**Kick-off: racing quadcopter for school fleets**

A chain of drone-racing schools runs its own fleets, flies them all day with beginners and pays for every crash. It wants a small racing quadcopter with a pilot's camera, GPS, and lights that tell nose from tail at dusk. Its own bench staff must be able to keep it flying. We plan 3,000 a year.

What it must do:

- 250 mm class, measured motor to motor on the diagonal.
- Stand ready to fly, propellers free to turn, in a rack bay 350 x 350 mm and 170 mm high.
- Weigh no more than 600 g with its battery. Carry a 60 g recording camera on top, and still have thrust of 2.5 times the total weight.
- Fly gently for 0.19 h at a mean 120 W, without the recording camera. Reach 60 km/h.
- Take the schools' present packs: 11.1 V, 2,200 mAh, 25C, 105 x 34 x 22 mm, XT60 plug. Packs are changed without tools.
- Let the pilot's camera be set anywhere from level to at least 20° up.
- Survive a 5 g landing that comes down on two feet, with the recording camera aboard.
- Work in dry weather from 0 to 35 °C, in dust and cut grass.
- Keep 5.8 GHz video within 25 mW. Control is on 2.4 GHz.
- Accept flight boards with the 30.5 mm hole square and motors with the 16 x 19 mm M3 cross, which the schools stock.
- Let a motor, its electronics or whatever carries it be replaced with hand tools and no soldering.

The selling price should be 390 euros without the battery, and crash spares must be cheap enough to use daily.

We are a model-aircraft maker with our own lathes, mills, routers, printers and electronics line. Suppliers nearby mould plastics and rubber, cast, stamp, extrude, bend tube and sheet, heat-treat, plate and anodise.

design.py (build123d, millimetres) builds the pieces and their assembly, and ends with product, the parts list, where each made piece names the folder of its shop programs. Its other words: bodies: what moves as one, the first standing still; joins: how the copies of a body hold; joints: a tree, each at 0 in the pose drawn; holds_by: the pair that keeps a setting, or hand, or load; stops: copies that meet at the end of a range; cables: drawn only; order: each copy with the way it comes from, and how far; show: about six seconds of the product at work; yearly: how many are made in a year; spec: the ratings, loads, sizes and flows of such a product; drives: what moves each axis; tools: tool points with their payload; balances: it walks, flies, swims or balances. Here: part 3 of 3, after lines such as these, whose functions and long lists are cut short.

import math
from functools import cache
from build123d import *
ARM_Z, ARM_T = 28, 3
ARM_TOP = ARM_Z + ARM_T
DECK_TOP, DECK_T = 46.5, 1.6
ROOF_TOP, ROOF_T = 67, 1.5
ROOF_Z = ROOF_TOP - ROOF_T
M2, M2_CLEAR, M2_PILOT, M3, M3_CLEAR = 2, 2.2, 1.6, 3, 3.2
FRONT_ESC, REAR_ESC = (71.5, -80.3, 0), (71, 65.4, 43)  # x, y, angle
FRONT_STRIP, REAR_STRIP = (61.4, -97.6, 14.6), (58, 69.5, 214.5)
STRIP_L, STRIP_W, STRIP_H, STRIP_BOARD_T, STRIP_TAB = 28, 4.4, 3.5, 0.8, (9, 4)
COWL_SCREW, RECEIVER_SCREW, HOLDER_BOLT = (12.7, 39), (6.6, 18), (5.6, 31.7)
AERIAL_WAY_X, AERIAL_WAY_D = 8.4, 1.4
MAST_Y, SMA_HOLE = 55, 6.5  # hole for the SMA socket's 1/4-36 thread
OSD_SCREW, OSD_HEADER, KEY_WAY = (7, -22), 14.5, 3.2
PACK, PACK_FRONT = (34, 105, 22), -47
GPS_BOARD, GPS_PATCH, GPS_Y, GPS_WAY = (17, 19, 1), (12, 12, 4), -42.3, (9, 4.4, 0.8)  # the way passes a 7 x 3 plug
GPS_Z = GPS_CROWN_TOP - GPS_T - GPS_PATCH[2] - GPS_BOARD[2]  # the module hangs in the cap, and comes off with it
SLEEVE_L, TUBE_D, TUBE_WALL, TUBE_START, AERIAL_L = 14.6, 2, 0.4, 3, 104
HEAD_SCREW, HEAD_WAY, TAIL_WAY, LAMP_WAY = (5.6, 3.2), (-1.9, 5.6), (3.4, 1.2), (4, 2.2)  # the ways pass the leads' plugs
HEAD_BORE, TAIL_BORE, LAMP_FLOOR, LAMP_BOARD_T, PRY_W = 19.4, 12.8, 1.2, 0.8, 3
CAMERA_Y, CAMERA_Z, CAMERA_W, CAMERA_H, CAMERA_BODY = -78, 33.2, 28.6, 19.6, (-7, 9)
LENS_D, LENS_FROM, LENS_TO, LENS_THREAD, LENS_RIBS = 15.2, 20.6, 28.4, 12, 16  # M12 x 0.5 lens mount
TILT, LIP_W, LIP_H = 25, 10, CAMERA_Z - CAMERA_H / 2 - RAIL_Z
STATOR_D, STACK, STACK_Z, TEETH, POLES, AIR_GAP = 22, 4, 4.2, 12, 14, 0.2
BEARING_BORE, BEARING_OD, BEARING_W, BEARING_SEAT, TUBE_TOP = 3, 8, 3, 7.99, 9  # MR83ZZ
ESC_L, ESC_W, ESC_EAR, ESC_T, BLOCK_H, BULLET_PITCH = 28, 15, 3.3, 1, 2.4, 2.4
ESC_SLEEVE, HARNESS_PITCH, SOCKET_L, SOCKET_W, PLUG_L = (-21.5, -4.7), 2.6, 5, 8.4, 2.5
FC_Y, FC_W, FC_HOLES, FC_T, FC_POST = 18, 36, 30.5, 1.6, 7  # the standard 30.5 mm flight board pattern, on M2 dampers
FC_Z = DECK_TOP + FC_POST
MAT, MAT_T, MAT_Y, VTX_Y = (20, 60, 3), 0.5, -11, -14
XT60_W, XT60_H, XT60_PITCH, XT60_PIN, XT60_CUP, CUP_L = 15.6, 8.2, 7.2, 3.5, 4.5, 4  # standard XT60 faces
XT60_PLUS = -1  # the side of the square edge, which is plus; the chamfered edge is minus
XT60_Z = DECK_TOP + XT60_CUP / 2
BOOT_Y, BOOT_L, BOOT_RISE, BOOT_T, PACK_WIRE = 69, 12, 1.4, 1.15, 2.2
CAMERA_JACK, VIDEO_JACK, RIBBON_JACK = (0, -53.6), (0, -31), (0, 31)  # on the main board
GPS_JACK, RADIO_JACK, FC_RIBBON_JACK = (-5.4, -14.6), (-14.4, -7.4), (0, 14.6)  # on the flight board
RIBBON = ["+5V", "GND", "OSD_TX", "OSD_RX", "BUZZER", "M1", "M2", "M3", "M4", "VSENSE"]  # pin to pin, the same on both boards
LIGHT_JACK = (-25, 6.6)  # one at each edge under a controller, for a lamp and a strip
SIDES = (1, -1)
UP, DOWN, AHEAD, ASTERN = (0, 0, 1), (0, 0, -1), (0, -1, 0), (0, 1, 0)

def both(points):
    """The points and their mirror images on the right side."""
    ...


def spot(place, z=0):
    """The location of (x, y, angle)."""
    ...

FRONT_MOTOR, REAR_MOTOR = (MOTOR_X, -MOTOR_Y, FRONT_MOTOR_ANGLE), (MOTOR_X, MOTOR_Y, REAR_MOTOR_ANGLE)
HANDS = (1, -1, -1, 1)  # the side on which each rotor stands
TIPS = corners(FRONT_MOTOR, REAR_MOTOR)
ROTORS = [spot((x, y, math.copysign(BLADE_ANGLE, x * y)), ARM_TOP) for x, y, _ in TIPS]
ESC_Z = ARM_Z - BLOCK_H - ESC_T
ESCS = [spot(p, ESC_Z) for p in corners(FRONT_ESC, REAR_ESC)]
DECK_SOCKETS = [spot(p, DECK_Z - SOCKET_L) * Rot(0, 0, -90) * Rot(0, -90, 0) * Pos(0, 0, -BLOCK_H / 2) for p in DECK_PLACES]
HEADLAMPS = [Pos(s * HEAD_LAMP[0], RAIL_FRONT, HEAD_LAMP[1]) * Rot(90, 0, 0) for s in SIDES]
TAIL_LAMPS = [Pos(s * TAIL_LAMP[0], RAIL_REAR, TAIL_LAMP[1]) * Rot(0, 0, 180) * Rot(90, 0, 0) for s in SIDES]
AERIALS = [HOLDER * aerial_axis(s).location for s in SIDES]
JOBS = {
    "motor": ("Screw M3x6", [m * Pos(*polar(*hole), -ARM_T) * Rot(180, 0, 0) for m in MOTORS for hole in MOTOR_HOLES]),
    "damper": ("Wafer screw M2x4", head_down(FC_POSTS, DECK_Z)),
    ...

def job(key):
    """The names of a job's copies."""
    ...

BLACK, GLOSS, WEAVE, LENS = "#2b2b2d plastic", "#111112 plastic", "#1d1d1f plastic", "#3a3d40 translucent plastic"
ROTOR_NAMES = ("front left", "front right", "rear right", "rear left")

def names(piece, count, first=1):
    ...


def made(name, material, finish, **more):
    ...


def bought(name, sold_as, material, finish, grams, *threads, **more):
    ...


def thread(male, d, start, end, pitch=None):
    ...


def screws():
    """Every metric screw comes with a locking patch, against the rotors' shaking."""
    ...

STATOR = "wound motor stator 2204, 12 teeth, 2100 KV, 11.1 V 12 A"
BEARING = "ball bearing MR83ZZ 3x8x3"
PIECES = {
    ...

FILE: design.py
    **made("Main board", "FR4", BLACK), **made("Flight board", "FR4", BLACK), **made("ESC board", "FR4", BLACK),
    **made("Headlamp board", "FR4", BLACK), **made("Tail lamp board", "FR4", BLACK), **made("Strip board", "FR4", BLACK),
    **bought("Stator core", STATOR, "laminated silicon steel", "steel", 4.5), **bought("Stator windings", STATOR, "copper", "copper", 3.6),
    **bought("Magnet", "neodymium arc magnet N48SH 4.2 x 4.1 x 1", "neodymium", "nickel", 0.13),
    **bought("Bearing outer ring", BEARING, "bearing steel", "steel", 0.5), **bought("Bearing inner ring", BEARING, "bearing steel", "steel", 0.17),
    **bought("Shim", "shim ring 3 x 6 x 0.5, steel, DIN 988", "steel", "steel", 0.08), "Shaft clip": {"bought": "DIN6799 2.3"},
    **bought("Camera", "FPV camera 800 TVL, 12 V 1 W", "plastic", GLOSS, 9,
             *[thread(False, M2, (s * CAMERA_W / 2, 0, 0), (s * (CAMERA_W / 2 - 4.5), 0, 0)) for s in SIDES],
             thread(False, LENS_THREAD, (0, CAMERA_BODY[0] - 4, 0), (0, CAMERA_BODY[0], 0), 0.5)),
    **bought("Camera lens", "board camera lens M12 x 0.5, 2.8 mm", "glass and plastic", GLOSS, 5,
             thread(True, LENS_THREAD, -CAMERA_BODY[0], 4 - CAMERA_BODY[0], 0.5)),
    **bought("Camera damper", "nylon friction washer 2.2 x 8 x 1.2", "PA6", BLACK, 0.06),
    **bought("GPS module", "GPS and compass module with patch antenna, 5 V 0.2 W", "FR4 and ceramic", "#b9a27c plastic", 5),
    **bought("Receiver", "2.4 GHz diversity radio receiver, 5 V 0.2 W", "plastic", GLOSS, 4,
             *[thread(False, M2, (x, 0, 0), (x, 0, -4.2)) for x, _ in both([RECEIVER_SCREW])]),
    **bought("Video transmitter", "5.8 GHz video transmitter 25 mW, 12 V 0.8 W", "FR4 and tinplate", "nickel", 5),
    **bought("Overlay board", "video overlay module, 5 V 0.3 W", "FR4", "#1c4a2a plastic", 3,
             *[thread(False, M2, (x, 0, 0), (x, 0, 4.2)) for x, _ in both([OSD_SCREW])]),
    **bought("Antenna socket", "SMA bulkhead socket on a coaxial lead", "brass", "gold", 2.6, thread(True, 6.35, 0, 7.5, 0.706)),
    **bought("Antenna nut", "SMA panel nut 1/4-36", "brass", "gold", 0.35, thread(False, 6.35, 0, 1.8, 0.706)),
    **bought("Antenna element", "5.8 GHz circular antenna element on an SMA plug", "FR4 and brass", "gold", 2.6, thread(False, 6.35, 0, 3.6, 0.706)),
    **bought("Board damper", "rubber standoff M2 x 7, two tapped holes", "rubber and brass", "#b0301e plastic", 0.35, thread(False, M2, 0, 3),
             thread(False, M2, FC_POST, FC_POST - 3)),
    **bought("ESC sleeve", "heat-shrink sleeve 25 flat x 17", "polyolefin", GLOSS, 0.2, flexible=True),
    **bought("Motor socket", "three-way bullet socket block, 15 A", "nylon and brass", GLOSS, 0.6),
    **bought("Bullet plug", "bullet plug 1.5 mm, 15 A, sleeved", "brass", "gold", 0.12),
    **bought("ESC socket", "keyed three-way blade socket, 15 A, right-angle pins", "nylon and brass", GLOSS, 0.3),
    **bought("Deck socket", "keyed three-way blade socket, 15 A, straight pins", "nylon and brass", GLOSS, 0.3),
    **bought("ESC plug", "keyed three-way blade plug, 15 A", "nylon and brass", GLOSS, 0.3),
    # The bay takes packs up to 35 x 23.5.
    **bought("Battery", "lithium polymer pack 3S 11.1 V 2200 mAh 25C with 14 AWG ETFE leads and balance lead", "lithium polymer", "#262628 plastic", 170),
    **bought("Battery strap", "hook-and-loop strap 12 x 160", "webbing", "black fabric", 1.5, flexible=True),
    **bought("Camera strap", "hook-and-loop strap 8 x 200", "webbing", "black fabric", 1.25, flexible=True),
    **bought("Battery socket", "XT60 male connector, 60 A", "nylon and brass", GLOSS, 3.4),
    **bought("Battery plug", "XT60 female connector, 60 A", "nylon and brass", BLACK, 3.4),
    **screws(),
}
PROPELLERS = ["CW propeller-1", "CCW propeller-1", "CW propeller-2", "CCW propeller-2"]
ARMS = ["Front arm-1", "Front arm-2", "Rear arm-2", "Rear arm-1"]


def magnets(n):
    return names("Magnet", POLES, POLES * (n - 1) + 1)


def rotor(n):
    return [*[f"{piece}-{n}" for piece in ("Motor bell", "Flux ring", "Shim", "Shaft clip", "Motor shaft", "Propeller nut")],
            *names("Bearing inner ring", 2, 2 * n - 1), *magnets(n), PROPELLERS[n - 1]]


def corner_joins(n):
    """The joins of one motor, its controller and its light strip. The motor's glue is a heat-cured epoxy, good to 150 C."""
    shaft, board = f"Motor shaft-{n}", f"ESC board-{n}"
    return [[f"Motor bell-{n}", shaft, "press"], [f"Flux ring-{n}", f"Motor bell-{n}", "press"], *[[m, f"Flux ring-{n}", "glue"] for m in magnets(n)],
            [f"Stator core-{n}", f"Motor base-{n}", "glue"], *[[b, f"Motor base-{n}", "press"] for b in names("Bearing outer ring", 2, 2 * n - 1)],
            [f"Shaft clip-{n}", shaft, "snap"], *[[nut, board, "press"] for nut in job("esc nut")[2 * n - 2:2 * n]],
            [f"Motor socket-{n}", board, "solder"], [f"ESC socket-{n}", board, "solder"], [f"Deck socket-{n}", "Main board-1", "solder"],
            [f"ESC socket-{n}", ARMS[n - 1], "glue"],  # double-sided tape over the controller's inner end
            [f"ESC plug-{n}", f"ESC socket-{n}", "press"],  # held by its sprung contacts, and pulled out by hand
            [f"ESC plug-{n + 4}", f"Deck socket-{n}", "press"],  # likewise
            *[[b, f"Motor socket-{n}", "press"] for b in names("Bullet plug", 3, 3 * n - 2)],  # likewise
            [f"ESC sleeve-{n}", board, "clamp"],  # shrunk on
            [f"Strip cover-{n}", f"Strip board-{n}", "glue"], [f"Strip board-{n}", ARMS[n - 1], "glue"]]


JOINS = [*[j for n in range(1, 5) for j in corner_joins(n)],
         *[[f"{lamp} lens-{n}", f"{lamp} housing-{n}", "glue"] for lamp in ("Headlamp", "Tail lamp") for n in (1, 2)],  # soft silicone, which peels
         *[[f"Aerial sleeve-{n}", other, "glue"] for n in (1, 2) for other in ("Aerial holder-1", f"Aerial tube-{n}")],
         ["Antenna element-1", "Antenna cup-1", "glue"], ["Antenna dome-1", "Antenna cup-1", "weld"], ["Plug boot-1", "Battery plug-1", "glue"],
         ["GPS module-1", "GPS cap-1", "glue"], ["Video transmitter-1", "Top plate-1", "glue"],  # double-sided tape
         ["Battery mat-1", "Bottom plate-1", "glue"], ["Battery guard-1", "Main board-1", "glue"],  # self-adhesive
         ["Battery pad-1", "Left rail-1", "glue"], ["Battery pad-2", "Right rail-1", "glue"],  # likewise
         ["Battery socket-1", "Main board-1", "solder"], *[[nut, "Bottom plate-1", "press"] for nut in job("frame nut")],
         ["Battery plug-1", "Battery socket-1", "press"],  # held by its sprung contacts, and pulled out by hand
         ["Battery strap-1", "Battery-1", "tie"], ["Camera strap-1", "Top plate-1", "tie"]]  # closed by hook and loop


def put(what, way=None, travel=30):
    what = [what] if isinstance(what, str) else what
    return {"put": what, "from": list(way), "travel": travel} if way else {"put": what}


def axis_of(place, local=(0, 0, 1)):
    return [round(v, 4) for v in (place * Pos(*local)).position - place.position]


def drive(key, which=slice(None), travel=25):
    """Steps that run a job's screws or nuts in along their axes."""
    ways = {}
    for name, place in list(zip(job(key), JOBS[key][1]))[which]:
        ways.setdefault(tuple(axis_of(place)), []).append(name)
    return [put(group, way, travel) for way, group in ways.items()]


def plug_in(plugs, way, depth):
    """Brought up from below, then pushed home."""
    return {"put": plugs, "path": [[round(v * depth, 3) for v in way], [0, 0, -20]]}


def arm_steps(n):
    """One arm with its motor, controller and light strip. Each rotor is balanced to G6.3, with epoxy putty in the bell's gutter, before it goes in."""
    outward, bearing = axis_of(ESCS[n - 1], (1, 0, 0)), lambda k: [f"Bearing outer ring-{k}", f"Bearing inner ring-{k}"]
    inward, pair = [-v for v in outward], slice(2 * n - 2, 2 * n)
    return [{"group": f"rotor {n}", "steps": [put(f"Motor bell-{n}"), put(f"Motor shaft-{n}", DOWN), put(f"Flux ring-{n}", DOWN), put(magnets(n), DOWN)]},
            {"group": f"motor {n}", "steps": [put(f"Motor base-{n}"), put(bearing(2 * n - 1), DOWN), put(bearing(2 * n), UP),
                                              put([f"Stator core-{n}", f"Stator windings-{n}"], UP),
                                              put(f"@rotor {n}", UP), put(f"Shim-{n}", DOWN), put(f"Shaft clip-{n}", axis_of(ROTORS[n - 1], (-1, 0, 0)), 20)]},
            {"group": f"controller {n}", "steps": [put(f"ESC board-{n}"), *drive("esc nut", pair), put(f"Motor socket-{n}", UP),
                                                   {"put": [f"ESC sleeve-{n}"], "in_place": "threaded"},  # on at its full size, and shrunk there
                                                   put(f"ESC socket-{n}", UP)]},
            {"group": f"strip {n}", "steps": [put(f"Strip board-{n}"), put(f"Strip cover-{n}", UP)]},
            {"group": f"arm {n}", "steps": [put(ARMS[n - 1]), put(f"@motor {n}", UP), *drive("motor", slice(4 * n - 4, 4 * n)), put(f"@strip {n}", DOWN),
                                            put(f"@controller {n}", DOWN), *drive("esc", pair),
                                            plug_in(names("Bullet plug", 3, 3 * n - 2), outward, 4.7), plug_in([f"ESC plug-{n}"], inward, 3.6)]}]


# The lamps' leads are laid in the rails' notches before the arms close them. The leads of GPS, receiver and transmitter are plugged into their
# boards while the bay is open, and are long enough for roof and GPS cap to lie beside it; the GPS lead goes up through canopy and seat as these go on.
ORDER = [
    *[step for n in range(1, 5) for step in arm_steps(n)],
    {"group": "deck", "steps": [put("Main board-1"), put("Battery socket-1", UP), put(names("Deck socket", 4), DOWN), put(names("Board damper", 4), UP),
                                *drive("damper"), put("Overlay board-1", UP), *drive("overlay"),
                                put(names("Deck post", 2), UP), *drive("rear post"), put("Body shell-1", UP), *drive("shell"),
                                put("Flight board-1", UP), *drive("flight board"), put("Tail cowl-1", ASTERN, 40), *drive("cowl foot"),
                                put("Battery guard-1", DOWN)]},
    {"group": "roof", "steps": [put("Top plate-1"), put("Aerial holder-1", UP), *drive("holder"), *drive("holder nut"), put("Receiver-1", DOWN),
                                *drive("receiver"),
                                put("Video transmitter-1", DOWN), put("Antenna socket-1", DOWN), put("Antenna nut-1", UP),
                                {"put": ["Camera strap-1"], "in_place": "threaded"}]},
    {"group": "antenna", "steps": [put("Antenna cup-1"), put("Antenna element-1", UP), put("Antenna dome-1", UP)]},
    {"group": "gps", "steps": [put("GPS cap-1"), put("GPS module-1", DOWN)]},
    {"group": "plug", "steps": [put("Battery plug-1"), put("Plug boot-1", ASTERN)]},
    put("Bottom plate-1"), *drive("frame nut"), put("Battery mat-1", UP), put("Camera bracket-1", UP), *drive("bracket"),
    put("Camera-1", UP), put(names("Camera damper", 2), UP), *drive("pivot"), put("Camera lens-1", AHEAD),
    put(["Left rail-1", "Right rail-1"], UP), put(names("Battery pad", 2), ASTERN, 20), put(names("Leg", 4), UP, 40),
    put(names("Headlamp housing", 2), AHEAD), put(names("Headlamp board", 2), AHEAD), put(names("Tail lamp housing", 2), ASTERN),
    put(names("Tail lamp board", 2), ASTERN), *drive("lamp"),
    put(names("Headlamp lens", 2), AHEAD), put(names("Tail lamp lens", 2), ASTERN),
    *[put(f"@arm {n}", UP, 40) for n in range(1, 5)], *drive("arm"), *drive("ear"), *drive("leg"),
    put(["Left pod-1", "Right pod-1", "Left tail wall-1", "Right tail wall-1"], UP), *drive("flange"), *drive("pod"),
    put("@deck", UP, 40), *drive("deck"), put(names("Deck post", 2, 3), UP), *drive("front post", travel=40),
    put(names("ESC plug", 2, 5), DOWN, 40),
    *[{"put": [f"ESC plug-{n + 4}"], "path": [[0, 0, -3.6], [HANDS[n - 1] * 12, 0, 0]]} for n in (3, 4)],
    put("Canopy-1", UP, 50), *drive("foot"), put("@roof", UP), put("GPS seat-1", UP), *drive("roof"), put("@gps", UP), *drive("cap"),
    put("Left fairing-1", (1, 0, 0), 16), put("Right fairing-1", (-1, 0, 0), 16), *drive("fairing"), *drive("cowl top"), put("@antenna", UP),
    *[put(f"{piece}-{n + 1}", axis_of(AERIALS[n])) for n in range(2) for piece in ("Aerial sleeve", "Aerial tube")],
    # Before this the motors are tried bare, and the plug is pulled; once the propellers are on, it goes in last.
    put(PROPELLERS, UP), put(names("Propeller nut", 4), UP),
    {"put": ["Battery strap-1"], "in_place": "threaded"}, put("Battery-1", ASTERN, 130), put("@plug", ASTERN),
]


def cable(d, finish, points, start, end, bodies=("frame", "frame")):
    """Through the points in one sweep, leaving and arriving in the given directions."""
    points = [Vector(*p) for p in points]
    ways = [Vector(*start), *[(b - a).normalized() + (c - b).normalized() for a, b, c in zip(points, points[1:], points[2:])], Vector(*end)]
    return {"d": d, "finish": finish, "through": [[bodies[k > 0], [round(v, 2) for v in p], [round(v, 3) for v in way.normalized()]]
                                                  for k, (p, way) in enumerate(zip(points, ways))]}


def pair_of(d, finish, points, start, end):
    """A cable on the left side and its mirror image."""
    flip = lambda s, p: (s * p[0], p[1], p[2])
    return [cable(d, finish, [flip(s, p) for p in points], flip(s, start), flip(s, end)) for s in SIDES]


def at(place, *local):
    return tuple((place * Pos(*local)).position)


def beside(points, across, up):
    """The same way, moved to its left and upward."""
    points = [Vector(*p) for p in points]
    return [tuple(p + Vector(0, 0, 1).cross(points[min(k + 1, len(points) - 1)] - points[max(k - 1, 0)]).normalized() * across + Vector(0, 0, up))
            for k, p in enumerate(points)]


def cores(count, d, points):
    """The ways of a flat lead's wires, side by side."""
    return [beside(points, (k - (count - 1) / 2) * d, 0) for k in range(count)]


def twin_lead(points, start, end):
    """Plus and minus of a left lamp, and of its mirror image."""
    return [c for way in cores(2, LAMP_WIRE, points) for c in pair_of(LAMP_WIRE, BLACK_WIRE, way, start, end)]


def flat_lead(count, points, start, end, finish="black rubber"):
    return [cable(SIGNAL_WIRE, finish, [(x + (k - (count - 1) / 2) * SIGNAL_WIRE, y, z) for x, y, z in points], start, end) for k in range(count)]

def harness(n, trunk):
    """Plus, minus and signal from controller n to its socket under the deck; the trunk is given for the left side."""
    side, esc = HANDS[n - 1], ESCS[n - 1] * Pos(-ESC_L, 0, ESC_T)
    trunk = [(side * x, y, z) for x, y, z in trunk]
    return [cable(d, BLACK_WIRE, [at(esc, -PLUG_L, k * HARNESS_PITCH, BLOCK_H / 2), *beside(trunk, across, up),
                                  at(DECK_SOCKETS[n - 1], -PLUG_L, k * HARNESS_PITCH, BLOCK_H / 2)], axis_of(esc, (-1, 0, 0)), UP)
            for k, d, across, up in ((1, 1.6, -0.85, -0.3), (0, 1.6, 0.85, -0.3), (-1, 0.7, 0, 1.1))]


def arm_cables(motor, esc, strip, lamp_way, lamp_end, edge):
    """Phases, strip lead and lamp lead of a left arm and of its mirror image."""
    motor, esc, level, inward = spot(motor, ARM_TOP), spot(esc, ESC_Z), ESC_T + BLOCK_H / 2, axis_of(spot(esc), (-1, 0, 0))
    leads = [pair_of(1.2, BLACK_WIRE, [at(motor, -7.8, 1.35 * k, STACK_Z - 0.7), at(motor, -9, 1.35 * k, -1.4),
                                       at(esc, ESC_EAR + 2, BULLET_PITCH * k, level)], DOWN, inward) for k in (-1, 0, 1)]
    (x, y), tab = LIGHT_JACK, at(spot(strip, ARM_Z), 0, STRIP_W / 2 + STRIP_TAB[1] / 2, -STRIP_BOARD_T)
    leads.append(twin_lead([at(esc, x, -edge * (y + 1.2), -0.9), at(esc, x + 2.5, -edge * 11.4, -1.4), at(esc, -17, -edge * 11.4, -1.2), tab],
                           axis_of(esc, (0, -edge, 0)), UP))
    leads.append(twin_lead([at(esc, x, edge * (y + 1.2), -0.9), at(esc, x - 3, edge * 11, -1.2), *lamp_way], axis_of(esc, (0, edge, 0)), lamp_end))
    return [c for pair in leads for c in pair]


# Rails and what they feed:
#   11.1 V, 46 A at most, from the pack by 14 AWG leads and the XT60 to the main board's planes. Every branch that leaves the planes has a fuse.
#   11.1 V, 12 A, fused at 20 A, to each speed controller by its own 18 AWG harness (plus, minus, throttle signal), plugged at both ends.
#       A controller drives its motor by three 20 AWG phase leads.
#   11.1 V, fused at 0.25 A on each controller: one lamp and one strip, 14 to 23 mA each, by twin leads with keyed plugs.
#       Their LEDs are white in front and red behind.
#   11.1 V filtered, fused at 0.5 A: camera (three-wire lead) and video transmitter (lead, then coaxial lead to the antenna).
#   5 V, 2 A, from the main board's regulator, fused at 2 A: buzzer, overlay board (header), flight board (ribbon), and through it receiver and GPS.
#   5 V from the flight board's USB socket feeds that board, receiver and GPS alone, for setting up.
#   3.3 V, 0.6 A, on the flight board: processor, gyroscope, barometer.
# The rotors are open, and turn only when armed by radio; radio loss or disarming stops them, and the XT60 is the hard stop.
# A flight pack has no cut-out: the flight board reads its voltage and sounds the buzzer at 10.2 V, and the charger balances it.
# The power wires have thin ETFE walls and a braided sleeve where they cross an arm's edge; sleeves and balance lead aren't drawn
BLACK_WIRE, LAMP_WIRE, SIGNAL_WIRE, JACK_Z, FC_JACK_Z = "black rubber", 0.6, 0.6, DECK_TOP + 1.5, FC_Z + FC_T + 1.5
FRONT_TRUNK = [(35.4, -80.3, 25.8), (29.4, -78.8, 26), (25.6, -74.5, 29.5), (25.3, -68.5, 33.4), (25, -61.5, 34), (21.6, -55.6, 33.6), (14, -55.8, 32.6)]
REAR_TRUNK = [(41.5, 39.6, 25.8), (34.5, 37.4, 25.8), (29.4, 35, 26), (27.7, 30.6, 29.5), (26.6, 26, 33.4), (23.8, 21.4, 32.8)]
CABLES = [
    *[cable(PACK_WIRE, colour, [(s * XT60_PITCH / 2, BOOT_Y + CUP_L, XT60_Z), (s * 1.15, BOOT_Y + BOOT_L - 0.5, XT60_Z + 1.3), (s * 1.15 - 0.5, 86.4, 44),
                                (s * 1.3 - 2.5, 83.6, 33.6), (s * 1.4 - 6, 76, 27.4), (s * 1.4 - 9, 67, 25.6),
                                (s * 1.4 - 9.5, PACK_FRONT + PACK[1], 26)], ASTERN, AHEAD)
      for s, colour in ((XT60_PLUS, "#7a2420 rubber"), (-XT60_PLUS, "#8a4a22 rubber"))],
    *[wire for n, trunk in enumerate((FRONT_TRUNK, FRONT_TRUNK, REAR_TRUNK, REAR_TRUNK), 1) for wire in harness(n, trunk)],
    *arm_cables(FRONT_MOTOR, FRONT_ESC, FRONT_STRIP, [(40, -75, 23.2), (38.6, -81.6, 24.4), (35.4, -83, 25.6), (30.4, -85, 26), (27.4, -89, 25.8),
                                                      (25.3, -94, 25.6), at(HEADLAMPS[0], *HEAD_WAY, LAMP_FLOOR)], AHEAD, 1),
    *arm_cables(REAR_MOTOR, REAR_ESC, REAR_STRIP, [(51, 39.4, 22.8), (44, 44, 23.4), (39.6, 50, 26.4), (37.5, 55, 26.8), (34.6, 59.6, 26.2), (30.9, 61, 25.6),
                                                   (30, 64, 25), at(TAIL_LAMPS[0], -TAIL_WAY[0], TAIL_WAY[1], LAMP_FLOOR)], ASTERN, -1),
    *[cable(0.8, "#8a4a22 rubber", [(x, CAMERA_Y + CAMERA_BODY[1] + 1.5, CAMERA_Z), (x - 4, -64.4 + x, 33), (-15 + x, -65 + x, 35.4),
                                    (-15 + x, -63.6 + x / 2, 41.4), (x - 5, -63.4, JACK_Z - 1.1), (x, -60.4, JACK_Z), (x, CAMERA_JACK[1] - 2.5, JACK_Z)],
            ASTERN, ASTERN, ("camera", "frame")) for x in (-1, 0, 1)],
    *flat_lead(3, [(-4, VTX_Y - 12, ROOF_Z - 2.6), (-3, -34, 63.2), (-3, -52, 63.2), (-3, -55.4, 60.8), (-3, -52, 58.4), (-3, -36, 58.4), (-1.4, -31.4, 55),
                   (*VIDEO_JACK, DECK_TOP + 4)], AHEAD, DOWN),
    cable(1.2, BLACK_WIRE, [(5, VTX_Y + 9, ROOF_Z - 3), (10.5, 3, 61.5), (12.4, 14, 60.5), (11.4, 27, 59.5), (6, 39, 59.5), (0.6, 48, 60.6),
                            (0, MAST_Y - 2.5, ROOF_Z - 4.4)], ASTERN, ASTERN),
    *flat_lead(6, [(0, GPS_Y, GPS_Z - 1.5), (0.4, GPS_Y, 65), (1.8, -46, 61), (1.8, -52, 60.4), (1.8, -55.4, 57.6), (1.8, -52, 54.8), (1.8, -38, 55.4),
                   (2, -28, 57), (-3, -14, 56.6), (GPS_JACK[0], FC_Y + GPS_JACK[1] - 2.5, FC_JACK_Z)], DOWN, ASTERN),
    *[cable(SIGNAL_WIRE, BLACK_WIRE, way, ASTERN, DOWN)
      for way in cores(3, SIGNAL_WIRE, [(-1.6, RECEIVER_SCREW[1] + 9, ROOF_Z - 3.4), (-1.6, 44, 61), (-5, 48, 60.4), (-8.4, 44, 60), (-8.6, 36, 59.6),
                                        (-13.6, 28, 60.6), (RADIO_JACK[0], 16, 63.8), (RADIO_JACK[0], FC_Y + RADIO_JACK[1], FC_Z + FC_T + 4)])],
    *flat_lead(len(RIBBON), [(0, RIBBON_JACK[1] + 2.5, JACK_Z), (0, 36.4, JACK_Z), (0, 40.6, (JACK_Z + FC_JACK_Z) / 2), (0, 36.4, FC_JACK_Z),
                             (0, FC_Y + FC_RIBBON_JACK[1] + 2.5, FC_JACK_Z)], ASTERN, AHEAD, "grey rubber"),
    *pair_of(0.8, "grey rubber", [(AERIAL_WAY_X, RECEIVER_SCREW[1] + 9, ROOF_Z - 4), (AERIAL_WAY_X, HOLDER_BOLT[1], ROOF_Z - 0.4),
                                  (AERIAL_WAY_X, HOLDER_BOLT[1], ROOF_TOP + 1), (AERIAL_WAY_X, HOLDER_BOLT[1], ROOF_TOP + 3.8),
                                  *[at(AERIALS[0], 0, 0, s) for s in (-1.6, 1, AERIAL_L - 1)]], ASTERN, axis_of(AERIALS[0])),
]

ROTOR_RPM, ROTOR_THRUST = 18500, 4.5  # at full throttle: rpm (23,300 unloaded) and newtons
product = {
    "name": "Racing quadcopter",
    "yearly": 3000,
    "pieces": PIECES,
    "bodies": {"frame": ["Bottom plate-1"], **{f"{where} rotor": rotor(n + 1) for n, where in enumerate(ROTOR_NAMES)},
               "camera": ["Camera-1", "Camera lens-1", *job("pivot")]},
    "joins": JOINS,
    "joints": [*[{"name": where, "type": "hinge", "on": "frame", "moves": f"{where} rotor", "at": [x, y, ARM_TOP + BEARING_W],
                  "axis": UP if x * y > 0 else DOWN} for where, (x, y, _) in zip(ROTOR_NAMES, TIPS)],
               {"name": "camera tilt", "type": "hinge", "on": "frame", "moves": "camera", "at": [0, CAMERA_Y, CAMERA_Z], "axis": [-1, 0, 0],
                "range": [0, TILT], "holds_by": ["Camera damper-1", "Camera-1"]}],
    "stops": [{"joint": "camera tilt", "at": 0, "between": ["Camera-1", "Camera bracket-1"]},
              {"joint": "camera tilt", "at": TILT, "between": ["Camera lens-1", "Canopy-1"]}],
    "drives": [{"joint": where, "by": [f"Stator core-{n + 1}", f"Flux ring-{n + 1}"], "rated": 0.04, "peak": 0.05, "speed": ROTOR_RPM * 6,
                "brake": False} for n, where in enumerate(ROTOR_NAMES)],
    "tools": [{"on": "Top plate-1", "at": [0, -8, ROOF_TOP], "payload_kg": 0.06}],
    "balances": True,
    "cables": CABLES,
    "order": ORDER,
    "show": [{"move": {"camera tilt": TILT}, "seconds": 1}, {"light": True, "seconds": 0.5},
             {"move": {where: 1800 for where in ROTOR_NAMES}, "seconds": 4, "steady": True}, {"move": {"camera tilt": 0}, "seconds": 0.8}],
    "spec": {"grams": 530, "volts": 11.1, "watts": 120, "run_hours": 0.19, "size": [286, 266, 148],
             "mates": [["Flight board-1", "holes 30.5"]],
             "loads": [{"on": f"Motor base-{n}", "newtons": ROTOR_THRUST, "way": UP} for n in (1, 4)]},
}
